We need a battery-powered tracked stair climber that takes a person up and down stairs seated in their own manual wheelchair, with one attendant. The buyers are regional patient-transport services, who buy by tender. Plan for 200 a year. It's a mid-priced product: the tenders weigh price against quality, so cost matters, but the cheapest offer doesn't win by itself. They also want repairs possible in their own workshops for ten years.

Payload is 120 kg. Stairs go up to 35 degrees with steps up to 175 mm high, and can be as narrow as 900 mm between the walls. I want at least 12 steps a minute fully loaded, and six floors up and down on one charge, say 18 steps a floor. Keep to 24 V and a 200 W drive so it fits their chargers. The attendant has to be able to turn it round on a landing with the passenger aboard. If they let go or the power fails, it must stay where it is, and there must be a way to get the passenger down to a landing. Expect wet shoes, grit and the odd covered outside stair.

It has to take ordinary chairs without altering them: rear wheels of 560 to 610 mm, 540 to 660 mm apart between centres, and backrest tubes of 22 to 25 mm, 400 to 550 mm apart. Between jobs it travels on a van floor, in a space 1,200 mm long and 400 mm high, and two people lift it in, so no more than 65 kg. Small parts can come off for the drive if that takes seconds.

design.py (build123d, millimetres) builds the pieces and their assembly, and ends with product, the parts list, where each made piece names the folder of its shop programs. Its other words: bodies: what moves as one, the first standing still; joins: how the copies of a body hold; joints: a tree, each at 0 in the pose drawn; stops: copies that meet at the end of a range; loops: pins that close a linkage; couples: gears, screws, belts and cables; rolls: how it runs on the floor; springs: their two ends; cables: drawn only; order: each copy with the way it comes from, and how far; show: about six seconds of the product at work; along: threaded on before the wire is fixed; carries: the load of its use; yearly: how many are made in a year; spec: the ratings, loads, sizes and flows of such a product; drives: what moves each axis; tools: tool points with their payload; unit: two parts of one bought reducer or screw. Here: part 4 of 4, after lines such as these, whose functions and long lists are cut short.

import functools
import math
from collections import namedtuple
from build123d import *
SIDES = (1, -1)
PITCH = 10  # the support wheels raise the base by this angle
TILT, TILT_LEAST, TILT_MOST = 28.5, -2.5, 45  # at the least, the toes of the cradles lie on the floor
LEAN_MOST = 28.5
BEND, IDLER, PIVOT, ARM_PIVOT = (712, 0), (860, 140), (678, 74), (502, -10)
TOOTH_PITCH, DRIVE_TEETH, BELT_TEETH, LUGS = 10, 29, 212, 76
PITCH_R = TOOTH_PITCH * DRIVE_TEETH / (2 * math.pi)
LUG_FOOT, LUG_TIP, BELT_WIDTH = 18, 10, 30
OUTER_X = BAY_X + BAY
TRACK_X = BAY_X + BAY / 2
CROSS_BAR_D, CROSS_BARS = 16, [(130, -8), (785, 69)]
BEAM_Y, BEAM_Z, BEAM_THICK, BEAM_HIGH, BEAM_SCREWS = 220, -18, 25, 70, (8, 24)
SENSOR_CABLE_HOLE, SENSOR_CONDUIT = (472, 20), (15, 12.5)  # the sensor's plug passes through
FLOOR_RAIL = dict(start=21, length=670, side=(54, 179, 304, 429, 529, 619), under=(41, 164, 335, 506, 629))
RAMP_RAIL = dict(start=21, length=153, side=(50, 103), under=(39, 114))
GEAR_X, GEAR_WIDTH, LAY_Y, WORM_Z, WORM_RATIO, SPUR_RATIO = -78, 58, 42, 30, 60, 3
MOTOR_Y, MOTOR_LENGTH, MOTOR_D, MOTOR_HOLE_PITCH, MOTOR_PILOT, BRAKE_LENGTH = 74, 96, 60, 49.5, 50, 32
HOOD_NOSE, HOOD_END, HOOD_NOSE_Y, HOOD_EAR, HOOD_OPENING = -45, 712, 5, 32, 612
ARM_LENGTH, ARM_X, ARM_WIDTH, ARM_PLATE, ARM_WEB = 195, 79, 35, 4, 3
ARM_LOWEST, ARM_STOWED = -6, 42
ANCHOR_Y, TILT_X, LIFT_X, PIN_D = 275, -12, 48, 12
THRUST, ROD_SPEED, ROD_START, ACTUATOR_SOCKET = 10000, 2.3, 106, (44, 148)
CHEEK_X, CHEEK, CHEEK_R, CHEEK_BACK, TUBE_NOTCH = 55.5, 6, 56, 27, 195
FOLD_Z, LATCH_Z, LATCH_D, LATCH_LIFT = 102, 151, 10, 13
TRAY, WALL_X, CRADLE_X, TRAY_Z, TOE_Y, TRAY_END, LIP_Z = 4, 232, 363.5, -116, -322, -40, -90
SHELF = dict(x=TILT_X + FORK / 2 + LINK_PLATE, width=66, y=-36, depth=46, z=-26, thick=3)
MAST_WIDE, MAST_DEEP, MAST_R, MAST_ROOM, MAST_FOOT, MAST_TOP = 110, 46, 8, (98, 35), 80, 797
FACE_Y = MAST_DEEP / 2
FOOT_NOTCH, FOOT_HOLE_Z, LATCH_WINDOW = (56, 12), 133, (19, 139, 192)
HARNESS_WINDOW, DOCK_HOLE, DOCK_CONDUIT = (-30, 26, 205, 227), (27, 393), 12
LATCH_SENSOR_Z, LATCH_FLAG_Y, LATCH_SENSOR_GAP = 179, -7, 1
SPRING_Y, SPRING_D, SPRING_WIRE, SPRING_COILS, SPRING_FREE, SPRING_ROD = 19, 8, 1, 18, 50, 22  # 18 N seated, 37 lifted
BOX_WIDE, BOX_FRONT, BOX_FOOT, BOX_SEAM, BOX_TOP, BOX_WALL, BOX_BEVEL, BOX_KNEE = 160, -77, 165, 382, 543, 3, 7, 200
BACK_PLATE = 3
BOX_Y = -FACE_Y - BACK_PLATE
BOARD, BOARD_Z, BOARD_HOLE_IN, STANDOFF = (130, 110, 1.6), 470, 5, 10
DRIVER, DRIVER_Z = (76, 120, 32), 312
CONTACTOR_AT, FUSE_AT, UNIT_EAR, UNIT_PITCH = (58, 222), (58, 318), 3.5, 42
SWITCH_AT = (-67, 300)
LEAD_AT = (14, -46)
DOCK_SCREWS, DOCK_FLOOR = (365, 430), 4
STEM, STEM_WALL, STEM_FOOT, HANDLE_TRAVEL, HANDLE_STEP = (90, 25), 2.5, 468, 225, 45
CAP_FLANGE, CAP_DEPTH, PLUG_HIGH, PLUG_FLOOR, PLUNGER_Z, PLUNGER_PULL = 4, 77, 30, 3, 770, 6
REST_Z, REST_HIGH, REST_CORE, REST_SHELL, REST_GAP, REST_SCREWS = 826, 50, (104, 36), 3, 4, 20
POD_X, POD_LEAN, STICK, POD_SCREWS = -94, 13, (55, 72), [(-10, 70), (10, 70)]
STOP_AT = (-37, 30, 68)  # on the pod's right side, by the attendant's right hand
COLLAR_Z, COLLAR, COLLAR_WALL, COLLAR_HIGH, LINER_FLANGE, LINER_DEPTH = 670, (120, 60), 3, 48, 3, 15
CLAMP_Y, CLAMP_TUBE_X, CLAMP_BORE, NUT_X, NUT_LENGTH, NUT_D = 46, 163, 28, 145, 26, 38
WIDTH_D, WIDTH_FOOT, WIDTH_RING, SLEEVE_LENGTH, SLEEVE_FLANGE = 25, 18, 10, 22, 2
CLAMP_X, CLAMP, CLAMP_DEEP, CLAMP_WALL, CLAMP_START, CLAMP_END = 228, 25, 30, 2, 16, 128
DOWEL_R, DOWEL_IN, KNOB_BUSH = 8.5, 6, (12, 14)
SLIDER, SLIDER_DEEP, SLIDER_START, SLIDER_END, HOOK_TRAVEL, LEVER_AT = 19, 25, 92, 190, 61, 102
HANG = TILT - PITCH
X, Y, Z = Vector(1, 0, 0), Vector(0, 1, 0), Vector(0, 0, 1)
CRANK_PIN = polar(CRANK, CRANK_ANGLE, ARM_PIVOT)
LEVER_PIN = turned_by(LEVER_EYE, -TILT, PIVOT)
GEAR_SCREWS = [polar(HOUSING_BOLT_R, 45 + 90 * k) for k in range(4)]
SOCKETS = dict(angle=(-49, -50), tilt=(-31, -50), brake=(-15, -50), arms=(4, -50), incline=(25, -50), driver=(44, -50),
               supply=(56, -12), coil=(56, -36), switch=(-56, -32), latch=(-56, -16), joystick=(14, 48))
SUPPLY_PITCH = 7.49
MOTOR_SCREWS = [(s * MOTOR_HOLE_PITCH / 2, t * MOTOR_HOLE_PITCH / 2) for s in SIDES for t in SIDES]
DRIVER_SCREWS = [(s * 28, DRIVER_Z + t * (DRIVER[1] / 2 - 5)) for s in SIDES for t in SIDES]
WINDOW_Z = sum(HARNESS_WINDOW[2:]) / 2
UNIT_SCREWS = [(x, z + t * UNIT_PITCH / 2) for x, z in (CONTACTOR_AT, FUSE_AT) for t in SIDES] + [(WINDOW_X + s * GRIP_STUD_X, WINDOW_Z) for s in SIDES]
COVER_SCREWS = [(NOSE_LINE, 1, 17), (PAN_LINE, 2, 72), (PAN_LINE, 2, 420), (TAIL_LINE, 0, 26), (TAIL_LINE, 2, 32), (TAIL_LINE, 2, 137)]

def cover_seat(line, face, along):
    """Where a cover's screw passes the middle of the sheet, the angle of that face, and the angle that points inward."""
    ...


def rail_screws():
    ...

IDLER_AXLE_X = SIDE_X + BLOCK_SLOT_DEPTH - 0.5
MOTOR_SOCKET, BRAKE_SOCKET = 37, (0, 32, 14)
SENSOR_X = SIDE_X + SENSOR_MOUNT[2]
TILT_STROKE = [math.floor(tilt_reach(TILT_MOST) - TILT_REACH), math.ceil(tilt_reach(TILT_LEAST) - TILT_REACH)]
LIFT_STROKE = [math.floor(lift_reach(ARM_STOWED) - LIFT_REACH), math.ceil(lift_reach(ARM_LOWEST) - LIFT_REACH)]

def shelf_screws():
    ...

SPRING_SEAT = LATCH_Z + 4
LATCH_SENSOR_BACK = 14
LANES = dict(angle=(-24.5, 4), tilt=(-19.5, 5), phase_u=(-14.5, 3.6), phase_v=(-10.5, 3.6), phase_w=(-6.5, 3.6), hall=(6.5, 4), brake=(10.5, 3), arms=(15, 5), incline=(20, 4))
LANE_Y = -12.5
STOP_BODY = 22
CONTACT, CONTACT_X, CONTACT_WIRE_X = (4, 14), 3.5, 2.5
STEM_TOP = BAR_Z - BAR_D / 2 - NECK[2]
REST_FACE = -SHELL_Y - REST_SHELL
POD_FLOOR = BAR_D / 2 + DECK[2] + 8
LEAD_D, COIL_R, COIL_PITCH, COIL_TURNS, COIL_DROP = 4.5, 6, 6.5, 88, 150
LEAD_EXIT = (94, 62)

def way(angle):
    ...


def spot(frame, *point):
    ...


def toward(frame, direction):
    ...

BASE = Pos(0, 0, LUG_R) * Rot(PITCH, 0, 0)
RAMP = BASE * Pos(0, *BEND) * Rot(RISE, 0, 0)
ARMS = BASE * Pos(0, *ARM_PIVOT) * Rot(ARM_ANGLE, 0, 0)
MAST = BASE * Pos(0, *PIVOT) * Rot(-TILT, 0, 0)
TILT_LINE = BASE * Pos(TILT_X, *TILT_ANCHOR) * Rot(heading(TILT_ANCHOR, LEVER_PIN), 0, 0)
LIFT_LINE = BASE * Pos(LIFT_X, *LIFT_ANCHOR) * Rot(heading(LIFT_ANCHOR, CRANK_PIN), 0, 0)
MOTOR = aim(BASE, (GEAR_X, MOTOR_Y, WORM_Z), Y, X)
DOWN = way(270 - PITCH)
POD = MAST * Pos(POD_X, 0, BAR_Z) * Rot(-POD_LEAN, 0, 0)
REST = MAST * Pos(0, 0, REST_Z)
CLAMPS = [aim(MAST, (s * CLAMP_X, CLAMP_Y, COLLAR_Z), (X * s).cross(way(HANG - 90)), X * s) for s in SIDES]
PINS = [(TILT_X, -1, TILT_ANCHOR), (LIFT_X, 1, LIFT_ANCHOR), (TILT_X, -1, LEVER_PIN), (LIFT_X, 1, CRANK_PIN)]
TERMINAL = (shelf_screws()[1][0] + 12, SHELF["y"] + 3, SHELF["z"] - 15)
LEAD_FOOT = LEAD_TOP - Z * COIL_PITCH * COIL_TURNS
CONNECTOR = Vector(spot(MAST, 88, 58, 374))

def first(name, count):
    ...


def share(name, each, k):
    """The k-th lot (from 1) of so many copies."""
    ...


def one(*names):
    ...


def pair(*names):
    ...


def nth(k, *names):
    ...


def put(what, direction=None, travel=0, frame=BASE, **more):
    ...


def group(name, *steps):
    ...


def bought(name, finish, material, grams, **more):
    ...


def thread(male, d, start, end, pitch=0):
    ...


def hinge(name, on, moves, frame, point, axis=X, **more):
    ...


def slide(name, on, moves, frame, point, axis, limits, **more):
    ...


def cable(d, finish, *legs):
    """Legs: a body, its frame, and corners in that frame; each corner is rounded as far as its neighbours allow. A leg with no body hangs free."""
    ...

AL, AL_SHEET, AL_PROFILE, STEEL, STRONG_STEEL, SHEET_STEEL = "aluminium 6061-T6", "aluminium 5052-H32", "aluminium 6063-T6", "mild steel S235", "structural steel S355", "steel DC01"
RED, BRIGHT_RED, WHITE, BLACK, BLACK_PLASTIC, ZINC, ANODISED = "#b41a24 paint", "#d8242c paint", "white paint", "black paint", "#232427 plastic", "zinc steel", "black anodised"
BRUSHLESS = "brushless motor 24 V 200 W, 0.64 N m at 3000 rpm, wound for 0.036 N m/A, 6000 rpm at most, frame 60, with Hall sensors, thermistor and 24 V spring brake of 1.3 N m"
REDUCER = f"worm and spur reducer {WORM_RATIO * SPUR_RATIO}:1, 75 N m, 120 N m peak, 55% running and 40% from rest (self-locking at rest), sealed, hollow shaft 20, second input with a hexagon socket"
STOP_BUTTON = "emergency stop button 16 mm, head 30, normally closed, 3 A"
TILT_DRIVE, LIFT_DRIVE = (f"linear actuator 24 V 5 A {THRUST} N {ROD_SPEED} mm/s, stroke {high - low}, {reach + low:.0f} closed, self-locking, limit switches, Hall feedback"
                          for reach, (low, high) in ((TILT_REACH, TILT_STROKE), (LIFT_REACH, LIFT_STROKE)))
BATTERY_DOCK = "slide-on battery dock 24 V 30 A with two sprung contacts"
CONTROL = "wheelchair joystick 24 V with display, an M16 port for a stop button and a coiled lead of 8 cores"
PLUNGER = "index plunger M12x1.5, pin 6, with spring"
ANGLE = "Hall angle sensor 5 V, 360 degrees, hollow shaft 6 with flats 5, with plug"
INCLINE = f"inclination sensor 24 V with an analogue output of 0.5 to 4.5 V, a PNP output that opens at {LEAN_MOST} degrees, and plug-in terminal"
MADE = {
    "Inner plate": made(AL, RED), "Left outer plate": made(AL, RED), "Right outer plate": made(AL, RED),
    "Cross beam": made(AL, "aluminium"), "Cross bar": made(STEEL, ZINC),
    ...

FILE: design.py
STANDARD = {
    "Frame screw": "ISO7380 M8x20", "Rail screw": "ISO7380 M6x16", "Strip screw": "ISO10642 M4x16", "Beam dowel": "ISO2338 10x24", "Housing screw": "ISO7380 M5x16",
    "Gear case screw": "ISO7380 M5x30", "Dome nut": "DIN1587 M12", "Block screw": "ISO7380 M4x16", "Cover screw": "ISO7380 M4x10", "Hood screw": "ISO7380 M6x10",
    "Nameplate screw": "ISO7380 M3x8", "Nameplate nut": "ISO4032 M3", "Wheel bolt": "ISO7380 M8x45", "Wheel nut": "ISO7040 M8", "Angle sensor screw": "ISO7380 M4x16",
    "Clevis screw": "ISO4762 M8x40", "Pin clip": "DIN6799 9", "Fold clip": "DIN6799 9", "Tilt sensor screw": "ISO7380 M4x10", "Cradle screw": "ISO7380 M8x12",
    "Latch screw": "ISO4762 M4x12", "Knuckle dowel": "ISO2338 3x10", "Knob nut": "CLINCH M6", "Back plate screw": "ISO7380 M5x8", "Standoff": f"STANDOFF M3x{STANDOFF}", "Board screw": "ISO7380 M3x8",
    "Unit stud": "STUD M4x12", "Unit nut": "ISO10511 M4", "Flag screw": "ISO7380 M4x8", "Flag insert": "INSERT M4x6", "Dock screw": "ISO7380 M5x12", "Shell screw": "ISO7380 M8x12", "Headrest screw": "ISO7380 M5x16", "Knuckle screw": "ISO7380 M5x25", "Motor screw": "ISO4762 M4x12", "Pod screw": "ISO4762 M4x16",
    "Arm screw": "ISO7380 M4x8", "Pad screw": "ISO7380 M3x8", "Pad insert": "INSERT M3x6", "Hook screw": "ISO4762 M5x25", "Housing insert": "INSERT M4x6", "Knuckle insert": "INSERT M4x6", "Liner insert": "INSERT M8x6",
    **{f"{name} bearing{ring}": f"BEARING {number}" for name, number in (("Shaft", 6004), ("End", 6902), ("Idler", 6001)) for ring in ("", " ring")},
}

BOUGHT = {
    **{name: {"bought": size, **({"finish": ZINC} if size.startswith(("ISO7380", "ISO10642", "ISO4762")) else {})} for name, size in STANDARD.items()},
    **{name: {"bought": size, "finish": "blackened steel"} for name, size in (("Tensioner screw", "ISO10642 M6x20"), ("Tension screw", "ISO4762 M6x25"), ("Toe screw", "ISO4762 M5x12"), ("Box screw", "ISO4762 M4x10"))},
    "Main switch": {"bought": "SWITCH rocker"},
    "Track": bought(f"stair climber belt T10 {BELT_TEETH * TOOTH_PITCH} x {BELT_WIDTH}, steel cord, fabric-faced teeth, {LUGS} rubber lugs", "black rubber", "rubber NR", 850),
    "Key": bought("parallel key DIN 6885 A 6x6x25", "steel", "steel C45", 7),
    "End circlip": bought("circlip DIN 471 15", "blackened steel", "spring steel", 0.7, flexible=True),
    "Gear case": bought(REDUCER, "aluminium", "aluminium A380", 950, threads=[*[thread(False, 5, (-GEAR_WIDTH / 2, *p), (13 - GEAR_WIDTH / 2, *p)) for p in GEAR_SCREWS],
                                                                             *[thread(False, 4, (x, MOTOR_Y, WORM_Z + z), (x, MOTOR_Y - 8, WORM_Z + z)) for x, z in MOTOR_SCREWS]]),
    "Output gear": bought(REDUCER, "steel", "case-hardening steel 16MnCr5", 470), "Worm wheel": bought(REDUCER, "bronze", "phosphor bronze", 280), "Worm": bought(REDUCER, "steel", "case-hardening steel 16MnCr5", 50),
    "Motor stator": bought(BRUSHLESS, BLACK, "electrical steel M400-50A", 1150),
    "Motor rotor": bought(BRUSHLESS, "steel", "steel C45", 480), "Motor brake": bought(BRUSHLESS, ZINC, STEEL, 400),
    "Arm bush": bought("flanged self-lubricating bush 20x25x6, solid bronze with graphite plugs, 100 MPa", "bronze", "phosphor bronze", 17), "Pivot bush": bought("flanged bronze bush 20x25x20", "bronze", "sintered bronze", 35),
    "Support wheel": bought("rubber wheel 75 x 24, plain bore 12, 100 kg", "#26272a rubber", "PA6", 120),
    "Angle sensor": bought(ANGLE, BLACK_PLASTIC, "PBT-GF30", 14), "Angle sensor rotor": bought(ANGLE, BLACK_PLASTIC, "PBT-GF30", 3),
    "Tilt actuator": bought(TILT_DRIVE, "#3a3c40 paint", "aluminium A380", 1900), "Tilt rod": bought(TILT_DRIVE, "stainless steel", "stainless steel 304", 400),
    "Arm actuator": bought(LIFT_DRIVE, "#3a3c40 paint", "aluminium A380", 1600), "Arm rod": bought(LIFT_DRIVE, "stainless steel", "stainless steel 304", 230),
    "Clevis pin": bought("clevis pin 12x50 with groove", ZINC, "steel C45", 49), "Fold pin": bought("clevis pin 12x127 with groove", ZINC, "steel C45", 117),
    "Tilt sensor": bought(INCLINE, "#6d6e6c paint", AL, 110, threads=[thread(False, 4, (*p, SHELF["z"]), (*p, SHELF["z"] - 9)) for p in shelf_screws()]),
    "Sensor terminal": bought(INCLINE, "#2f8f55 plastic", "PA6 V0", 7),
    "Motor driver": bought("brushless motor driver 24 V, 20 A and 30 A peak in the phases, its supply current limited to 18 A, with Hall and thermistor inputs and a fault output", BLACK, AL, 300),
    "Contactor": bought("contactor 24 V coil, 70 A", BLACK_PLASTIC, "PA6-GF30 V0", 60), "Fuse holder": bought("blade fuse holder with 30 A fuse", BLACK_PLASTIC, "PA6 V0", 15),
    "Stop button": bought(STOP_BUTTON, "red plastic", "PC V0", 14, threads=[thread(True, 16, (0, 0, 0), (0, 0, -10), 1)]),
    "Latch sensor": bought("inductive sensor M8x1, 24 V, PNP 200 mA, range 2, with its lead", "stainless steel", "stainless steel 303", 9, threads=[thread(True, 8, (0, 0, 0), (0, 0, -15), 1)]),
    "Edge guard": bought("self-adhesive edge guard, angle 11.5 x 7, 46 long", BLACK_PLASTIC, "PVC", 1.5), "Grommet": bought("rubber grommet 9 x 5", "black rubber", "rubber EPDM", 0.5),
    "Battery dock": bought(BATTERY_DOCK, BLACK_PLASTIC, "PC-ABS V0", 120), "Dock contact": bought(BATTERY_DOCK, "brass", "phosphor bronze", 2.9),
    "Dock conduit": bought("nylon tube 12 x 9.6, 50 long", BLACK_PLASTIC, "PA6", 2.3), "Sensor conduit": bought("nylon tube 15 x 12.5, 49 long", BLACK_PLASTIC, "PA6", 3),
    "Stop pin": bought("spring pin ISO 8752 6x45", "blackened steel", "spring steel", 6),
    "Cord grip": bought("split cable entry frame with rubber inserts for 9 cables", BLACK_PLASTIC, "PA6 V0", 18),
    "Hood sleeve": bought("spacer sleeve 8 x 6.2 x 4.3", ZINC, STEEL, 0.6),
    "Battery": bought("lithium battery pack 24 V 5 Ah with protection board and thermistor", "#1d2026 plastic", "PC-ABS V0", 1150),
    "Plunger body": bought(PLUNGER, "stainless steel", "stainless steel 303", 17, threads=[thread(True, 12, (0, 0, 0), (0, 0, -9), 1.5)]), "Plunger pin": bought(PLUNGER, "stainless steel", "stainless steel 303", 26),
    "Grip": bought("rubber grip 30 x 112", "#222326 rubber", "TPE", 45),
    "Pod clamp": bought("spring clip for a joystick pod, jaws 47 wide, opens to 45", BLACK_PLASTIC, "PA6-GF30", 130),
    "Joystick pod": bought(CONTROL, BLACK_PLASTIC, "PC-ABS", 330, threads=[*[thread(False, 4, (*p, POD_FLOOR), (*p, POD_FLOOR + 10)) for p in POD_SCREWS], thread(False, 16, STOP_AT, Vector(STOP_AT) + X * 14, 1)]),
    "Joystick": bought(CONTROL, "#222326 rubber", "PA6", 35),
    "Coiled lead": bought(CONTROL, "black rubber", "TPU", 90), "Lead connector": bought("M12 in-line plug and socket, 8 poles, keyed", "#55565a plastic", "TPU", 40),
    "Headrest": bought("wheelchair headrest 230 x 88, skinned foam on a steel insert", "#1f2023 plastic", "foam", 520, threads=[thread(False, 5, (s * REST_SCREWS, REST_FACE, 0), (s * REST_SCREWS, REST_FACE - 12, 0)) for s in SIDES]),
    "Headrest knob": bought("star knob 38, M6x35", BLACK_PLASTIC, "PA6-GF30", 24, threads=[thread(True, 6, (0, 0, 35), (0, 0, 0))]),
    "Collar knob": bought("star knob 38, M6x45", BLACK_PLASTIC, "PA6-GF30", 26, threads=[thread(True, 6, (0, 0, 45), (0, 0, 0))]),
    "Clamp lever": bought("adjustable clamping lever M6x16", BLACK_PLASTIC, "zinc", 42, threads=[thread(True, 6, (0, 0, 0), (0, 0, -16))]),
}

STUDS = len(DRIVER_SCREWS + UNIT_SCREWS)
HANDS = ((1, 1, "left"), (2, -1, "right"))
WHEELS = [(2 * (k - 1) + n, s, f"{hand} {name}", centre) for k, s, hand in HANDS for n, name, centre in ((1, "bend wheel", BEND), (2, "idler", IDLER))]

BODIES = {
    "base": one("Cross beam"),
    "drive shaft": one("Drive shaft", "Output gear") + first("Key", 3) + pair("Shaft ring", "Drive wheel", "Wheel ring", "End circlip", "Shaft bearing ring", "End bearing ring"),
    "lay shaft": one("Worm wheel"),
    "motor rotor": one("Motor rotor", "Worm"),
    **{name: nth(n, "Idler wheel") + share("Idler bearing", 2, n) for n, _, name, _ in WHEELS},
    **{f"{hand} roller": nth(k, "Hold-down roller") for k, _, hand in HANDS},
    "support arms": one("Arm shaft", "Sensor pin", "Angle sensor rotor") + first("Arm plate", 4) + pair("Arm web", "Crank", "Wheel sleeve", "Wheel bolt", "Wheel nut") + nth(4, "Clevis pin", "Pin clip"),
    **{f"{hand} support wheel": nth(k, "Support wheel") for k, _, hand in HANDS},
    "tilt actuator": one("Tilt actuator"), "tilt rod": one("Tilt rod"), "arm actuator": one("Arm actuator"), "arm rod": one("Arm rod"),
    "carrier": one("Pivot tube", "Sensor shelf", "Tilt sensor", "Sensor terminal", "Cradle tube", "Left hanger", "Right hanger", "Left tray", "Right tray", "Left heel", "Right heel", "Fold pin", "Fold clip")
    + pair("Pivot bush", "Cheek", "Tilt lever", "Tilt sensor screw", "Cradle flange", "Cradle brace", "Toe stop") + first("Cradle screw", 6) + first("Toe screw", 4) + nth(3, "Clevis pin", "Pin clip"),
    "mast": one("Mast", "Stop pin", "Mast cap", "Back plate", "Control board", "Motor driver", "Contactor", "Fuse holder", "Lower housing", "Upper housing", "Latch sensor", "Edge guard", "Main switch", "Grommet",
                "Cord grip", "Dock conduit", "Battery dock", "Battery", "Plunger body", "Latch spring") + pair("Dock screw", "Dock contact")
    + first("Back plate screw", 4) + first("Standoff", 6) + first("Board screw", 6) + first("Unit stud", STUDS) + first("Unit nut", STUDS) + first("Housing insert", 8) + first("Box screw", 8),
    "latch": one("Latch bar", "Latch handle", "Latch screw", "Flag insert", "Flag screw"),
    "plunger": one("Plunger pin"),
    "connector": one("Lead connector"),
    "handle": one("Stem", "Stem shoe", "Neck plate", "Handlebar", "Bar deck", "Pod clamp", "Joystick pod", "Stop button", "Coiled lead") + pair("Grip", "Pod screw"),
    "joystick": one("Joystick"),
    "headrest": one("Headrest liner", "Headrest", "Headrest shell", "Headrest front", "Headrest bracket", "Knob nut", "Headrest knob") + pair("Headrest screw", "Liner insert", "Shell screw"),
    "collar": one("Collar", "Clamp tube", "Knob bush", "Collar knob") + pair("Collar liner", "Guide sleeve", "Lock ring", "Lock collar"),
    **{f"{hand} clamp": nth(k, "Width tube", "Knuckle dowel", "Knuckle", "Knuckle screw", "Clamp arm", "Pad") + [c for name in ("Knuckle insert", "Arm screw", "Pad insert", "Pad screw") for c in share(name, 2, k)] for k, _, hand in HANDS},
    **{f"{hand} hook": nth(k, "Slider", "Hook", "Clamp lever") + share("Hook screw", 2, k) for k, _, hand in HANDS},
}

JOINS = [
    # Screws in metal, the dome nuts and the sensor pin are set with thread-locker, which is not listed
    # MIG welds in steel, TIG in the aluminium handle; a jig holds each weldment by its bores and pin holes, which places and clocks its plates
    *[[c, "Arm shaft-1", "weld"] for c in first("Arm plate", 4) + pair("Crank")],
    *[[f"Arm web-{k}", c, "weld"] for k in (1, 2) for c in share("Arm plate", 2, k)],
    *[[c, "Pivot tube-1", "weld"] for c in pair("Cheek", "Tilt lever")], ["Sensor shelf-1", "Tilt lever-1", "weld"],
    *[[c, "Cradle tube-1", "weld"] for c in pair("Cheek", "Cradle flange")],
    *[[f"{hand.title()} tray-1", c, "weld"] for k, _, hand in HANDS for c in (f"{hand.title()} hanger-1", f"{hand.title()} heel-1", f"Cradle brace-{k}")],
    *[[f"{hand.title()} hanger-1", f"Cradle brace-{k}", "weld"] for k, _, hand in HANDS],
    ["Clamp tube-1", "Collar-1", "weld"], ["Knob bush-1", "Clamp tube-1", "weld"], ["Neck plate-1", "Stem-1", "weld"], ["Handlebar-1", "Neck plate-1", "weld"], ["Bar deck-1", "Handlebar-1", "weld"],
    *[[f"{a}-{k}", f"{b}-{k}", "press"] for k in (1, 2) for a, b in (("Arm bush", "Inner plate"), ("Bend axle", "Inner plate"), ("Shaft bearing", "Bearing housing"))],
    *[[f"End bearing-{k}", f"{hand.title()} outer plate-1", "press"] for k, _, hand in HANDS], *[[c, "Cross beam-1", "press"] for c in first("Beam dowel", 4)],
    *[[c, "Drive shaft-1", "press"] for c in pair("Shaft bearing ring", "End bearing ring")],  # push fits, held endwise by shoulder, rings and circlip
    *[[c, f"Idler wheel-{n}", "press"] for n in range(1, 5) for c in share("Idler bearing", 2, n)],
    *[[c, "Pivot tube-1", "press"] for c in pair("Pivot bush")], ["Stop pin-1", "Mast-1", "press"], ["Knob nut-1", "Headrest shell-1", "press"],
    *[[c, "Back plate-1", "press"] for c in first("Standoff", 6) + first("Unit stud", STUDS)],
    # The inserts are knurled and set with heat
    *[[c, f"{half} housing-1", "press"] for k, half in ((1, "Lower"), (2, "Upper")) for c in share("Housing insert", 4, k)],
    *[[c, f"{name}-{k}", "press"] for name in ("Knuckle", "Pad") for k in (1, 2) for c in share(f"{name} insert", 2, k)], *[[c, "Headrest liner-1", "press"] for c in pair("Liner insert")], ["Flag insert-1", "Latch handle-1", "press"],
    *[[c, "Handlebar-1", "press"] for c in pair("Grip")], ["Pod clamp-1", "Handlebar-1", "clamp"],  # the clip grips by its own spring, with no screw
    ["Stem shoe-1", "Stem-1", "glue"], *[[c, "Collar-1", "glue"] for c in pair("Collar liner")],
    ["Dock conduit-1", "Mast-1", "glue"], ["Edge guard-1", "Mast-1", "glue"], ["Sensor conduit-1", "Inner plate-2", "glue"],
    ["Battery-1", "Battery dock-1", "rests"], ["Main switch-1", "Back plate-1", "snap"],  # the pack's own catch locks it on the dock's rail
]

COLLAR_DOWN = BOX_TOP - (COLLAR_Z - COLLAR_HIGH / 2 - LINER_FLANGE)
COLLAR_UP = PLUNGER_Z - 10.5 - (COLLAR_Z + COLLAR_HIGH / 2 + LINER_FLANGE)
WIDTH_RANGE = [KNOB_BUSH[0] / 2 - WIDTH_FOOT, CLAMP_TUBE_X - SLEEVE_LENGTH - WIDTH_FOOT - WIDTH_RING]

JOINTS = [
    hinge("tracks", "base", "drive shaft", BASE, (0, 0, 0)),
    hinge("lay shaft", "base", "lay shaft", BASE, (GEAR_X, LAY_Y, 0)),
    hinge("motor", "base", "motor rotor", MOTOR, (0, 0, 0), Z),
    *[hinge(name, "base", name, BASE, (s * TRACK_X, *centre)) for _, s, name, centre in WHEELS],
    *[hinge(f"{hand} roller", "base", f"{hand} roller", BASE, (s * TRACK_X, *PIVOT)) for _, s, hand in HANDS],
    hinge("arms", "base", "support arms", ARMS, (0, 0, 0), range=[ARM_LOWEST, ARM_STOWED]),
    *[hinge(f"{hand} wheel", "support arms", f"{hand} support wheel", ARMS, (s * (ARM_X + ARM_WIDTH / 2), ARM_LENGTH, 0)) for _, s, hand in HANDS],
    hinge("tilt", "base", "carrier", MAST, (0, 0, 0), range=[TILT - TILT_MOST, TILT - TILT_LEAST]),
    hinge("tilt anchor", "base", "tilt actuator", TILT_LINE, (0, 0, 0), range=[-3, 3]),
    slide("tilt stroke", "tilt actuator", "tilt rod", TILT_LINE, (0, 200, 0), Y, TILT_STROKE),
    hinge("arm anchor", "base", "arm actuator", LIFT_LINE, (0, 0, 0), range=[-3, 3]),
    slide("arm stroke", "arm actuator", "arm rod", LIFT_LINE, (0, 150, 0), Y, LIFT_STROKE),
    hinge("fold", "carrier", "mast", MAST, (0, 0, FOLD_Z), range=[0, 90], after={"latch": LATCH_LIFT}, holds_by=["Latch bar-1", "Cheek-1"]),
    slide("latch", "mast", "latch", MAST, (0, 0, LATCH_Z), Z, [0, LATCH_LIFT]),
    slide("plunger", "mast", "plunger", MAST, (0, FACE_Y, PLUNGER_Z), Y, [0, PLUNGER_PULL], holds_by=["Plunger pin-1", "Plunger body-1"]),  # its own spring holds it in
    slide("handle", "mast", "handle", MAST, (0, 0, MAST_TOP), Z, [0, HANDLE_TRAVEL], after={"plunger": PLUNGER_PULL}, holds_by=["Plunger pin-1", "Stem-1"]),
    slide("headrest", "handle", "headrest", REST, (0, 0, 0), Z, [-HANDLE_TRAVEL, STEM_TOP - REST_Z - REST_HIGH / 2], after={"plunger": PLUNGER_PULL, "handle": HANDLE_TRAVEL}, holds_by=["Headrest knob-1", "Stem-1"]),
    {**hinge("stick", "handle", "joystick", POD, (0, *STICK), Z, range=[-12, 12], holds_by=["Joystick-1", "Joystick pod-1"]), "type": "ball"},  # its own spring centres it
    {**hinge("connector", "mast", "connector", Pos(CONNECTOR), (0, 0, 0), Z, range=[-5, 5], slack=True), "type": "ball"},  # hangs in the joystick's lead
    slide("collar", "mast", "collar", MAST, (0, 0, COLLAR_Z), Z, [COLLAR_DOWN, COLLAR_UP], holds_by=["Collar knob-1", "Mast-1"]),
    *[{**hinge(f"{hand} clamp", "collar", f"{hand} clamp", CLAMPS[k - 1], (0, 0, 0), range={"slide": WIDTH_RANGE, "turn": sorted((0, -s * (90 + HANG)))}, holds_by=[f"Lock ring-{k}", f"Width tube-{k}"]), "type": "turn-slide"} for k, s, hand in HANDS],
    *[slide(f"{hand} hook", f"{hand} clamp", f"{hand} hook", CLAMPS[k - 1], (0, CLAMP_END, 0), Y, [-HOOK_TRAVEL, 0], holds_by=[f"Clamp lever-{k}", f"Clamp arm-{k}"]) for k, _, hand in HANDS],
]

STOPS = [
    {"joint": "latch", "at": 0, "between": ["Latch bar-1", "Cheek-1"]}, {"joint": "latch", "at": LATCH_LIFT, "between": ["Latch bar-1", "Mast-1"]},
    {"joint": "handle", "at": 0, "between": ["Stem shoe-1", "Stop pin-1"]}, {"joint": "handle", "at": HANDLE_TRAVEL, "between": ["Stem shoe-1", "Mast cap-1"]},
    {"joint": "headrest", "at": -HANDLE_TRAVEL, "between": ["Headrest liner-1", "Mast cap-1"]}, {"joint": "headrest", "at": STEM_TOP - REST_Z - REST_HIGH / 2, "between": ["Headrest liner-1", "Neck plate-1"]},
    {"joint": "collar", "at": COLLAR_DOWN, "between": ["Collar liner-2", "Back plate-1"]}, {"joint": "collar", "at": COLLAR_UP, "between": ["Collar liner-1", "Plunger body-1"]},
    *[{"joint": f"{hand} clamp.slide", "at": at, "between": [f"Width tube-{k}", stop]} for k, _, hand in HANDS for at, stop in zip(WIDTH_RANGE, ("Knob bush-1", f"Guide sleeve-{k}"))],
    *[{"joint": f"{hand} hook", "at": at, "between": nth(k, "Clamp lever", "Clamp arm")} for k, _, hand in HANDS for at in (-HOOK_TRAVEL, 0)],
]

def side_frame(k, s, hand):
    out = X * s
    return [
        group(f"{hand} frame", put(f"Inner plate-{k}"), put(nth(k, "Arm bush", "Bend axle", "Bearing housing"), -out, 70), put(nth(k, "Shaft bearing", "Shaft bearing ring"), -out, 30),
              put(share("Housing screw", 4, k), out, 25), put(f"Floor rail-{k}", out, 20), put(f"Ramp rail-{k}", out, 20),
              put(share("Rail screw", len(rail_screws()), k), -out, 25), put(share("Cover block", len(COVER_SCREWS), k), -out, 20), put(share("Block screw", len(COVER_SCREWS), k), -out, 25)),
    ]


def idler_group(n, s, name):
    inner, outer = (nth(2 * n - t, "Idler bearing", "Idler bearing ring") for t in (1, 0))
    return group(name, put(f"Idler wheel-{n}"), put(inner, -X * s, 20), put(f"Bearing spacer-{n}", X * s, 35), put(outer, X * s, 20))


def track_steps(k, s, hand):
    out, axle_rings, under = X * s, share("Axle ring", 4, k), len(FLOOR_RAIL["under"])
    strip_screws = share("Strip screw", under + len(RAMP_RAIL["under"]), k)
    return [
        put(f"Shaft ring-{k}", out, 60), put(f"Key-{k}", DOWN, 10), put(f"Drive wheel-{k}", out, 55), put(f"Wheel ring-{k}", out, 25),
        put(axle_rings[::2], out, 70), put(f"@{hand} bend wheel", out, 70), put(f"@{hand} idler", out, 70), put(axle_rings[1::2], out, 40),
        put(f"Floor strip-{k}", -Z, 20), put(strip_screws[:under], -Z, 20), put(f"Ramp strip-{k}", -Z, 20, RAMP), put(strip_screws[under:], -Z, 20, RAMP),
        put(f"Track-{k}", in_place="wound"), put(f"Hold-down roller-{k}", Z, 70),  # the endless belt is slipped over its wheels from the side, the idler slack
    ]


def outer_plate_steps(k, s, hand):
    out = X * s
    return [
        group(f"{hand} outer plate", put(f"{hand.title()} outer plate-1"), put(nth(k, "End bearing", "End bearing ring"), out, 20)),
        put(f"@{hand} outer plate", path=[toward(BASE, out * (IDLER_AXLE_X - OUTER_X + 0.5)), toward(BASE, -Z * 260)]),
        put(nth(k, "Dome nut", "End circlip"), out, 30), put(f"Tensioner-{k}", out, 25), put(f"Tensioner screw-{k}", out, 45), put(f"Tension screw-{k}", Y, 35, RAMP),
    ]


def cradle_steps(k, s, hand):
    name, out = hand.title(), X * s
    toe_screws = share("Toe screw", 2, k)
    return [
        group(f"{hand} cradle", put(f"{name} tray-1"), put(f"{name} hanger-1", -out, 30), put(f"Cradle brace-{k}", -Z, 30, MAST), put(f"{name} heel-1", out, 30),
              put(f"Toe stop-{k}", -Y, 60, MAST), put(toe_screws[0], out, 20), put(toe_screws[1], -out, 20)),
        put(f"@{hand} cradle", out, 40), put(share("Cradle screw", 3, k), out, 20),
    ]


def clamp_steps(k, s, hand):
    place, out = CLAMPS[k - 1], X * s
    inserts, screws = share("Knuckle insert", 2, k), share("Arm screw", 2, k)
    return [
        group(f"{hand} knuckle", put(f"Knuckle-{k}"), put(inserts[0], Z, 15, place), put(inserts[1], -Z, 15, place)),
        group(f"{hand} hook", put(f"Slider-{k}"), put(f"Hook-{k}", Y, 20, place), put(share("Hook screw", 2, k), Y, 40, place)),
        group(f"{hand} pad", put(f"Pad-{k}"), put(share("Pad insert", 2, k), out, 15)),
        group(f"{hand} clamp arm", put(f"Clamp arm-{k}"), put(f"@{hand} pad", -out, 20), put(share("Pad screw", 2, k), out, 40), put(f"@{hand} knuckle", -Y, 25, place), put(screws[0], Z, 15, place), put(screws[1], -Z, 15, place),
              put(f"@{hand} hook", Y, 50, place), put(f"Clamp lever-{k}", out, 25)),
    ]


def width_steps(k, s, hand):
    out = X * s
    return [put(f"Width tube-{k}", out, 155), put(f"Guide sleeve-{k}", out, 100), put(f"Lock ring-{k}", out, 70), put(f"Lock collar-{k}", out, 90), put(f"Knuckle dowel-{k}", out, 15), put(f"@{hand} clamp arm", out, 25), put(f"Knuckle screw-{k}", out, 40)]


def link_pin_steps(n):
    side = PINS[n - 1][1]
    return [put(f"Clevis pin-{n}", X * side, 52), put(f"Pin clip-{n}", -Z, 20)]


FRAME_SCREWS = len(BEAM_SCREWS) + len(CROSS_BARS)

ORDER = [
    *[step for hand in HANDS for step in side_frame(*hand)],
    *[idler_group(n, s, name) for n, s, name, _ in WHEELS],
    group("drive", put("Drive shaft-1"), put("Key-3", DOWN, 10), put(one("Gear case", "Output gear", "Worm wheel", "Worm"), -X, 135),
          put(one("Motor stator", "Motor rotor", "Motor brake"), Y, 30), put(first("Motor screw", 4), Y, 160)),
    group("support arms", put("Arm shaft-1"), put("Crank-2", X, 110), put("Crank-1", X, 70),
          *[step for k, s, _ in HANDS for step in (put(f"Arm plate-{2 * k - 1}", X * s, 55), put(f"Arm web-{k}", X * s, 20), put(f"Arm plate-{2 * k}", X * s, 25))],
          *[step for k, s, hand in HANDS for step in (group(f"{hand} support wheel", put(f"Support wheel-{k}"), put(f"Wheel sleeve-{k}", X * s, 35)), put(f"@{hand} support wheel", Y, 70, ARMS),
                                                      put(f"Wheel bolt-{k}", X * s, 50), put(f"Wheel nut-{k}", -X * s, 15))]),
    group("actuators", put("Cross beam-1"), *[put(share("Beam dowel", 2, k), X * s, 30) for k, s, _ in HANDS], put(pair("Clevis"), Y, 30), put(first("Clevis screw", 4), -Y, 50),
          put(one("Tilt actuator", "Tilt rod"), Y, 35, TILT_LINE), *link_pin_steps(1), put(one("Arm actuator", "Arm rod"), Y, 35, LIFT_LINE), *link_pin_steps(2),
          put("@support arms", -Z, 80), *link_pin_steps(4)),
    group("carrier", put("Pivot tube-1"), put("Tilt lever-2", -X, 100), put("Tilt lever-1", X, 125), put("Sensor shelf-1", X, 20), put("Cheek-2", -X, 70), put("Cheek-1", X, 70),
          put("Cradle tube-1", way(TUBE_NOTCH), 40, MAST), put("Cradle flange-1", X, 20), put("Cradle flange-2", -X, 20), put("Pivot bush-1", X, 30), put("Pivot bush-2", -X, 30),
          put(one("Tilt sensor", "Sensor terminal"), -Z, 20, MAST), put(pair("Tilt sensor screw"), Z, 15, MAST)),
    put("@right frame"), put("@drive", X, 80), put(first("Gear case screw", 4), -X, 40), put("@actuators", X, 30), put(pair("Cross bar"), X, 20), put(share("Frame screw", FRAME_SCREWS, 2), -X, 30),
    put("Idler axle-1", X, 70), put("@left frame", X, 80), put(share("Frame screw", FRAME_SCREWS, 1), X, 30),
    *[step for hand in HANDS for step in track_steps(*hand)],
    put("@carrier", Z, 140), put("Pivot shaft-1", X, 345), *link_pin_steps(3),
    *[step for hand in HANDS for step in outer_plate_steps(*hand)],
    put(one("Sensor pin", "Sensor conduit"), -X, 75), put("Sensor mount-1", -X, 25), put(one("Angle sensor", "Angle sensor rotor"), -X, 20), put(pair("Angle sensor screw"), -X, 25),
    put("Skid pan-1", way(225), 30), put("Nose cover-1", -Y, 30), put("Tail cover-1", Y, 40),
    *[put(share("Cover screw", 2, n + 1), -way(cover_seat(*COVER_SCREWS[n])[2]), 20) for n in range(len(COVER_SCREWS))],
    group("front hood", put("Front hood-1"), put("Nameplate-1", Z, 15), put(first("Nameplate screw", 6), Z, 15), put(first("Nameplate nut", 6), -Z, 15)),
    put("@front hood", path=[toward(BASE, -Y * 130), toward(BASE, Z * 120)]), put("Rear hood-1", path=[toward(RAMP, Y * 120), toward(RAMP, Z * 100)]),
    *[put(share(name, 5, k), X * s, 20) for k, s, _ in HANDS for name in ("Hood sleeve", "Hood screw")],
    *[step for hand in HANDS for step in clamp_steps(*hand)],
    group("collar", put("Collar-1"), put("Clamp tube-1", Y, 20, MAST), put("Knob bush-1", Y, 20, MAST), put("Collar liner-1", Z, 25, MAST), put("Collar liner-2", -Z, 25, MAST), *[step for hand in HANDS for step in width_steps(*hand)]),
    group("headrest pad", put("Headrest-1"), put("Headrest bracket-1", Y, 15, MAST), put("Headrest front-1", Y, 40, MAST), put(pair("Headrest screw"), Y, 25, MAST)),
    group("headrest back", put("Headrest shell-1"), put("Knob nut-1", -Y, 25, MAST)),
    group("headrest", put("Headrest liner-1"), *[put(f"Liner insert-{k}", X * s, 15) for k, s, _ in HANDS], put("@headrest back", Y, 40, MAST), put("@headrest pad", -Y, 40, MAST),
          *[put(f"Shell screw-{k}", X * s, 20) for k, s, _ in HANDS]),
    group("handle", put("Stem-1"), put("Neck plate-1", Z, 15, MAST), put("Handlebar-1", Z, 15, MAST), put("Bar deck-1", Z, 15, MAST), put("Grip-1", X, 120), put("Grip-2", -X, 120),
          put("@headrest", -Z, 400, MAST), put("Headrest knob-1", Y, 20, MAST), put("Mast cap-1", -Z, 350, MAST), put("Stem shoe-1", -Z, 40, MAST)),
    group("latch", put("Latch handle-1"), put("Flag insert-1", -Y, 15, MAST), put("Flag screw-1", -Y, 15, MAST), put("Latch spring-1", Z, 30, MAST)),
    group("back plate", put("Back plate-1"), put(first("Standoff", 6) + first("Unit stud", STUDS) + one("Main switch"), Y, 30, MAST)),
    group("lower housing", put("Lower housing-1"), put(share("Housing insert", 4, 1), Y, 15, MAST)),
    group("upper housing", put("Upper housing-1"), put(share("Housing insert", 4, 2), Y, 15, MAST), put("Grommet-1", Z, 15, MAST)),
    group("mast", put("Mast-1"), put("@latch", Y, 45, MAST), put("Latch bar-1", X, 130), put("Latch screw-1", -Z, 80, MAST),
          put("Edge guard-1", -Z, 30, MAST), put("Stop pin-1", Y, 50, MAST), put("@back plate", -Y, 20, MAST), put(first("Back plate screw", 4) + one("Dock conduit", "Latch sensor"), -Y, 55, MAST),
          put(one("Control board", "Motor driver", "Contactor", "Fuse holder", "Cord grip"), -Y, 20, MAST),
          put(first("Board screw", 6) + first("Unit nut", STUDS), -Y, 40, MAST), put("@lower housing", -Y, 60, MAST), put("@upper housing", -Y, 60, MAST), put(first("Box screw", 8), Y, 20, MAST),
          put(one("Battery dock") + pair("Dock contact"), Y, 20, MAST), put(pair("Dock screw"), Y, 25, MAST), put("@collar", Z, 170, MAST), put("Collar knob-1", Y, 50, MAST),
          put("@handle", Z, 345, MAST), put(one("Plunger body", "Plunger pin"), Y, 25, MAST)),
    put("@mast", Z, 100, MAST), put("Fold pin-1", -X, 135), put("Fold clip-1", Z, 20, MAST),
    *[step for hand in HANDS for step in cradle_steps(*hand)],
    group("pod", put(one("Joystick pod", "Joystick", "Coiled lead")), put("Stop button-1", -X, 30), put("Pod clamp-1", -Z, 15, POD), put(pair("Pod screw"), -Z, 70, POD)),
    put("@pod", Y, 60, MAST), put("Lead connector-1", X, 30), put("Battery-1", path=[toward(MAST, Z * 130), toward(MAST, Y * 60)]),
]

WORLD = Location()

# Supply: the 24 V 5 Ah pack gives 25 A at most, all of it through its dock and the 30 A fuse (2 x 4 mm2). The rails take 24.6 A if all peak at once, 17 A on a full climb with an actuator running.
#   Drive rail, 24 V 18 A peak: contactor, motor driver, three phases (3 x 2.5 mm2, 18 A, 30 A peak) to the motor. The Hall cable also carries the thermistor, by which the driver reports a hot motor.
#   Actuator rail, 24 V 5 A: from the 30 A fuse (2.5 mm2), then the board's main relay, its 10 A fuse and two relays for each actuator, one actuator at a time (2 x 1 mm2 and Hall leads).
#   Control rail, 24 V 1 A: by the same lead, the board's 2 A fuse, main switch; it feeds the joystick, the inclination sensor and the stop button.
#   Logic rail, 5 V 0.2 A: the board's converter; processor, Hall sensors and the arms' angle sensor.
#   Coil rail, 24 V 0.6 A, behind the stop button, which two cores of the joystick's lead reach: brake (0.4 A), latch sensor, contactor and relays, each coil on a transistor of the board.
#   So the stop button and the main switch each cut the motor and both actuators, even if a relay sticks, and let the brake fall in.
# Interlocks, wired and not left to the processor:
#   The latch sensor feeds the coils of the contactor and the main relay: nothing moves unless the mast's latch is home.
#   The inclination sensor's switch feeds the relays that recline the mast and that stow the arms: neither can lean the mast more than LEAN_MOST from plumb.
#   TILT_MOST is thus reached only on stairs. The processor also halts the tracks at that lean, until the mast has come forward.
# On stairs the processor reclines the mast as the base rises, and climbs no further while the mast leans back less than 10 degrees from plumb: it refuses stairs of over 35 degrees.
RED_WIRE, BLACK_WIRE = "red plastic", "black rubber"
SOCKET_Y, OVER_Y = BOX_Y - STANDOFF + BACK_PLATE - BOARD[2] - 3, BOX_Y - DRIVER[2] - 7
DRIVER_FOOT, DRIVER_HEAD = (DRIVER_Z + t * (DRIVER[1] / 2 - 11) for t in (-1, 1))


def socket(name):
    return (SOCKETS[name][0], SOCKET_Y, BOARD_Z + SOCKETS[name][1])


def supply_pin(k, y=SOCKET_Y):
    """Pin 1 is the lower."""
    return (SOCKETS["supply"][0], y, socket("supply")[2] + (k - 1.5) * SUPPLY_PITCH)


def from_board(name):
    """From a socket on the board's lower edge, over the driver, to the cord grip."""
    start, x = socket(name), LANES[name][0]
    return [start, (start[0], SOCKET_Y, start[2] - 14), (x, OVER_Y, DRIVER_HEAD + 12), (x, OVER_Y, WINDOW_Z)]


def from_driver(name):
    return [(LANES[name][0], BOX_Y - 21, z) for z in (DRIVER_FOOT, WINDOW_Z + 27, WINDOW_Z)]


def down_the_mast(top, out=0):
    """Through the cord grip, down inside the mast and out at its foot, then in a slack loop that the fold takes up, and over the pivot tube."""
    lane = top[-1][0]
    x = lane - math.copysign(4, lane)
    out = out or x - 9
    return (("mast", MAST, *top, (lane, LANE_Y + 2.5, WINDOW_Z), (lane, LANE_Y, WINDOW_Z - 34), (lane, LANE_Y, LATCH_Z - 6), (x, LANE_Y, FOLD_Z + 8)), (None, MAST, (x, LANE_Y, MAST_FOOT + 2), (x, 24, MAST_FOOT - 4)),
            ("carrier", MAST, (x, 24, 32), (out, -28, 32)), (None, MAST, (out, -36, -4)))


def under_the_hood(x):
    return (None, BASE, (x, HOOD_OPENING + 10, 38)), ("base", BASE, (x, HOOD_OPENING - 22, 50))


def to_motor(x, lane, end):
    """Under the tilt actuator and the cross beam."""
    run_x, low = GEAR_X + 32 + lane[0], BEAM_Z - 12 + lane[1]
    return *under_the_hood(x), ("base", BASE, (x, 560, 52), (run_x + 2, 515, 44), (run_x, 445, -6 + lane[1]), (run_x, 300, low), (run_x, BEAM_Y - 16 + lane[1], low), *end)


def at_motor(lane):
    x, z = GEAR_X + MOTOR_SOCKET + lane[0], WORM_Z + lane[1]
    return (x, BEAM_Y - 16 + lane[1], z), (x, MOTOR_Y + MOTOR_LENGTH - 6, z)


def at_actuator(body, frame, side):
    return (body, frame, *[(side * ACTUATOR_SOCKET[0], ACTUATOR_SOCKET[1] + more, 0) for more in (30, 0)])


MOTOR_LEADS = [("phase_u", RED_WIRE, (-3.5, -4)), ("phase_v", BLACK_WIRE, (0.5, -4)), ("phase_w", BLACK_WIRE, (-3.5, 0)), ("hall", BLACK_WIRE, (1, 0.5))]
BRAKE_PLUG = (GEAR_X + BRAKE_SOCKET[0], MOTOR_Y + MOTOR_LENGTH + BRAKE_SOCKET[2], WORM_Z - BRAKE_SOCKET[1])
FUSE_IN, FUSE_OUT, CONTACTOR_TOP, DOCK_Y = FUSE_AT[1] + 15, FUSE_AT[1] - 15, CONTACTOR_AT[1] + 15, FACE_Y + DOCK_FLOOR
CABLES = [
    # Battery to fuse, contactor and driver
    cable(4, RED_WIRE, ("mast", MAST, *[(DOCK_HOLE[0] + CONTACT_WIRE_X, y, DOCK_HOLE[1]) for y in (DOCK_Y, BOX_Y + 14, BOX_Y - 16)], (FUSE_AT[0], BOX_Y - 16, DOCK_HOLE[1] - 28), (FUSE_AT[0], BOX_Y - 14, FUSE_IN))),
    cable(4, BLACK_WIRE, ("mast", MAST, *[(DOCK_HOLE[0] - CONTACT_WIRE_X, y, z) for y, z in ((DOCK_Y, DOCK_HOLE[1]), (BOX_Y + 12, DOCK_HOLE[1]), (BOX_Y - 15, DOCK_HOLE[1]), (BOX_Y - 15, DRIVER_HEAD))])),
    cable(4, RED_WIRE, ("mast", MAST, (FUSE_AT[0] + 3, BOX_Y - 14, FUSE_OUT), (FUSE_AT[0] + 3, BOX_Y - 14, FUSE_OUT - 20), (CONTACTOR_AT[0] + 8, BOX_Y - 16, CONTACTOR_TOP + 20), (CONTACTOR_AT[0] + 8, BOX_Y - 16, CONTACTOR_TOP))),
    cable(4, RED_WIRE, ("mast", MAST, (CONTACTOR_AT[0] - 11, BOX_Y - 14, CONTACTOR_TOP), (33, BOX_Y - 14, DRIVER_FOOT))),
    # The board's supply from the fuse's outlet, and its return
    cable(3.6, RED_WIRE, ("mast", MAST, (FUSE_AT[0] - 3, BOX_Y - 14, FUSE_OUT), (FUSE_AT[0] - 3, BOX_Y - 14, FUSE_OUT - 18), (FUSE_AT[0] - 3, BOX_Y - 39, FUSE_OUT - 18), (FUSE_AT[0] - 2, BOX_Y - 36, DRIVER_HEAD), supply_pin(1, BOX_Y - 36), supply_pin(1))),
    cable(3.6, BLACK_WIRE, ("mast", MAST, (30, BOX_Y - 21, DRIVER_HEAD), (30, BOX_Y - 21, DRIVER_HEAD + 16), (46, BOX_Y - 40, DRIVER_HEAD + 50), supply_pin(2, BOX_Y - 40), supply_pin(2))),
    # The main switch, the latch sensor, the contactor's coil, the driver's inputs, and the stop button to the joystick's lead
    cable(3, BLACK_WIRE, ("mast", MAST, (SWITCH_AT[0], -FACE_Y - 17, SWITCH_AT[1]), (SWITCH_AT[0], -55, SWITCH_AT[1]), (-50, -60, SWITCH_AT[1] + 30), (socket("switch")[0], -58, socket("switch")[2]), socket("switch"))),
    cable(3, BLACK_WIRE, ("mast", MAST, (0, BOX_Y - LATCH_SENSOR_BACK, LATCH_SENSOR_Z), (0, -54, LATCH_SENSOR_Z), (-46, -56, LATCH_SENSOR_Z + 12), (-44, -66, DRIVER_FOOT), (-46, -67, DRIVER_HEAD), (socket("latch")[0], -64, socket("latch")[2]), socket("latch"))),
    cable(3, BLACK_WIRE, ("mast", MAST, socket("coil"), (socket("coil")[0], -52, socket("coil")[2]), (64, -54, DRIVER_HEAD + 30), (64, -58, DRIVER_FOOT + 20), (CONTACTOR_AT[0], BOX_Y - 25, CONTACTOR_TOP))),
    cable(4, BLACK_WIRE, ("mast", MAST, socket("driver"), (socket("driver")[0], SOCKET_Y, socket("driver")[2] - 12), (38, BOX_Y - 23, DRIVER_HEAD + 26), (35, BOX_Y - 12, DRIVER_HEAD))),
    cable(2.5, RED_WIRE, ("handle", POD, (STOP_AT[0] + STOP_BODY, *STOP_AT[1:]), (0, *STOP_AT[1:]), (0, STOP_AT[1], 49), (0, 72, 49), (0, 84, LEAD_EXIT[1]), (0, *LEAD_EXIT))),
    # Down to the base: motor, brake, both actuators and both sensors
    *[cable(LANES[name][1], finish, *down_the_mast(from_driver(name)), *to_motor(-19 + 4 * k, lane, at_motor(lane))) for k, (name, finish, lane) in enumerate(MOTOR_LEADS)],
    cable(3, RED_WIRE, *down_the_mast(from_board("brake")), *to_motor(-3, (-8, -2), [(BRAKE_PLUG[0], BEAM_Y - 12, BRAKE_PLUG[2]), BRAKE_PLUG])),
    cable(5, BLACK_WIRE, *down_the_mast(from_board("tilt")), *under_the_hood(-24), ("base", BASE, (-30, 560, 52), (-58, 520, 40)), at_actuator("tilt actuator", TILT_LINE, -1)),
    cable(5, BLACK_WIRE, *down_the_mast(from_board("arms")), *under_the_hood(2), ("base", BASE, (10, 560, 56), (92, 545, 52), (92, 515, 42)), at_actuator("arm actuator", LIFT_LINE, 1)),
    cable(4, BLACK_WIRE, *down_the_mast(from_board("angle")), *under_the_hood(-36),
          ("base", BASE, (-60, 550, 52), (-84, SENSOR_CABLE_HOLE[0] - 6, 44), (-106, *SENSOR_CABLE_HOLE), (-SENSOR_X - 9, *SENSOR_CABLE_HOLE), (-SENSOR_X - 9, SENSOR_CABLE_HOLE[0], ARM_PIVOT[1]), (-SENSOR_X - 9, ARM_PIVOT[0] - 10.5, ARM_PIVOT[1]))),
    cable(4, BLACK_WIRE, *down_the_mast(from_board("incline"), 26), ("carrier", MAST, (TERMINAL[0], TERMINAL[1] - 8, -20), (TERMINAL[0], TERMINAL[1] - 7, TERMINAL[2] + 5))),
    # The joystick's lead: from its coil, in a loop through the connector, and over the housing's top to the board
    cable(LEAD_D, BLACK_WIRE, ("handle", WORLD, LEAD_FOOT + X * COIL_R, LEAD_FOOT + X * COIL_R - Z * 24), ("mast", MAST, (-30, 262, 196), (30, 190, 205), (78, 120, 255)), ("mast", WORLD, CONNECTOR - Z * 115), ("connector", WORLD, CONNECTOR - Z * 10, CONNECTOR + Z * 10), ("mast", WORLD, CONNECTOR + Z * 120),
          ("mast", MAST, (88, -16, 545), (56, -44, 566), (LEAD_AT[0], LEAD_AT[1], 566), (*LEAD_AT, BOX_TOP - 8), socket("joystick"))),
]

product = {
    "name": "Tracked wheelchair stair climber",
    "yearly": 200,
    "pieces": {**{name: {"folder": name.lower().replace(" ", "_").replace("-", "_"), **piece} for name, piece in MADE.items()}, **BOUGHT},
    "bodies": BODIES,
    "joins": JOINS,
    "joints": JOINTS,
    "stops": STOPS,
    "loops": [{"between": ["tilt rod", "carrier"], "at": spot(BASE, TILT_X, *LEVER_PIN), "axis": [1, 0, 0]}, {"between": ["arm rod", "support arms"], "at": spot(BASE, LIFT_X, *CRANK_PIN), "axis": [1, 0, 0]}],
    "couples": [
        {"follows": "lay shaft", "drive": "tracks", "ratio": -SPUR_RATIO, "between": ["Worm wheel-1", "Output gear-1"], "unit": True},
        {"follows": "motor", "drive": "lay shaft", "ratio": WORM_RATIO, "between": ["Worm-1", "Worm wheel-1"], "unit": True},
        *[{"follows": name, "drive": "tracks", "between": [f"Idler wheel-{n}", f"Drive wheel-{(n + 1) // 2}"], "belt": f"Track-{(n + 1) // 2}"} for n, _, name, _ in WHEELS],
        *[{"follows": f"{hand} roller", "drive": "tracks", "between": nth(k, "Hold-down roller", "Drive wheel"), "belt": f"Track-{k}", "crossed": True} for k, _, hand in HANDS],
    ],
    "springs": [{"copy": "Latch spring-1", "from": ["latch", spot(MAST, 0, SPRING_Y, SPRING_SEAT)], "to": ["mast", spot(MAST, 0, SPRING_Y, LATCH_WINDOW[2])]}],
    "rolls": {"along": [0, 1, 0], "wheels": [["left wheel", "Support wheel-1"], ["right wheel", "Support wheel-2"]]},
    "drives": [
        # 0.64 N m x 180 at 55%, peak at 30 A in the phases. 175 kg on 35 degrees take 45 N m, and 58 with the teeth sliding at 0.2 (16 A in the phases, 10 A from the pack); it stalls at 0.9.
        {"joint": "tracks", "by": ["Motor stator-1", "Motor rotor-1"], "rated": 63, "peak": 107, "speed": 100, "brake": True},
        {"joint": "tilt", "by": ["Tilt actuator-1", "Tilt rod-1"], "rated": 590, "peak": 590, "speed": 2, "brake": True},  # 10000 N on 59 mm or more, of which a full load takes 500 at the worst; it has no brake, but a self-locking screw
        {"joint": "arms", "by": ["Arm actuator-1", "Arm rod-1"], "rated": 510, "peak": 510, "speed": 2.3, "brake": True},
    ],
    "tools": [{"on": "Cradle tube-1", "at": spot(MAST, 0, -300, 500), "payload_kg": 120}],
    "carries": [{"on": ["Left tray-1", "Right tray-1"], "newtons": 1200}],
    "cables": CABLES,
    "order": ORDER,
    "show": [
        {"move": {"tilt": TILT - TILT_LEAST, "left clamp.turn": -90 - HANG, "right clamp.turn": 90 + HANG}, "seconds": 1.2},
        {"move": {"left hook": -HOOK_TRAVEL, "right hook": -HOOK_TRAVEL, "plunger": PLUNGER_PULL}, "seconds": 0.6},
        {"move": {"handle": HANDLE_TRAVEL, "tilt": TILT - PITCH - LEAN_MOST}, "seconds": 1.5},
        {"move": {"plunger": 0, "stick.tilt": 10}, "seconds": 0.4},
        {"move": {"tracks": -450, "roll": round(math.radians(450) * PITCH_R)}, "seconds": 2, "steady": True},
        {"move": {"tilt": TILT - LEAN_MOST, "stick.tilt": 0}, "seconds": 0.6},
        {"move": {"arms": ARM_STOWED}, "seconds": 0.8},
        {"move": {"arms": 0}, "seconds": 0.8},
    ],
    "spec": {"grams": 55000, "volts": 24, "watts": 200, "size": [2 * CRADLE_X, None, None]},
}
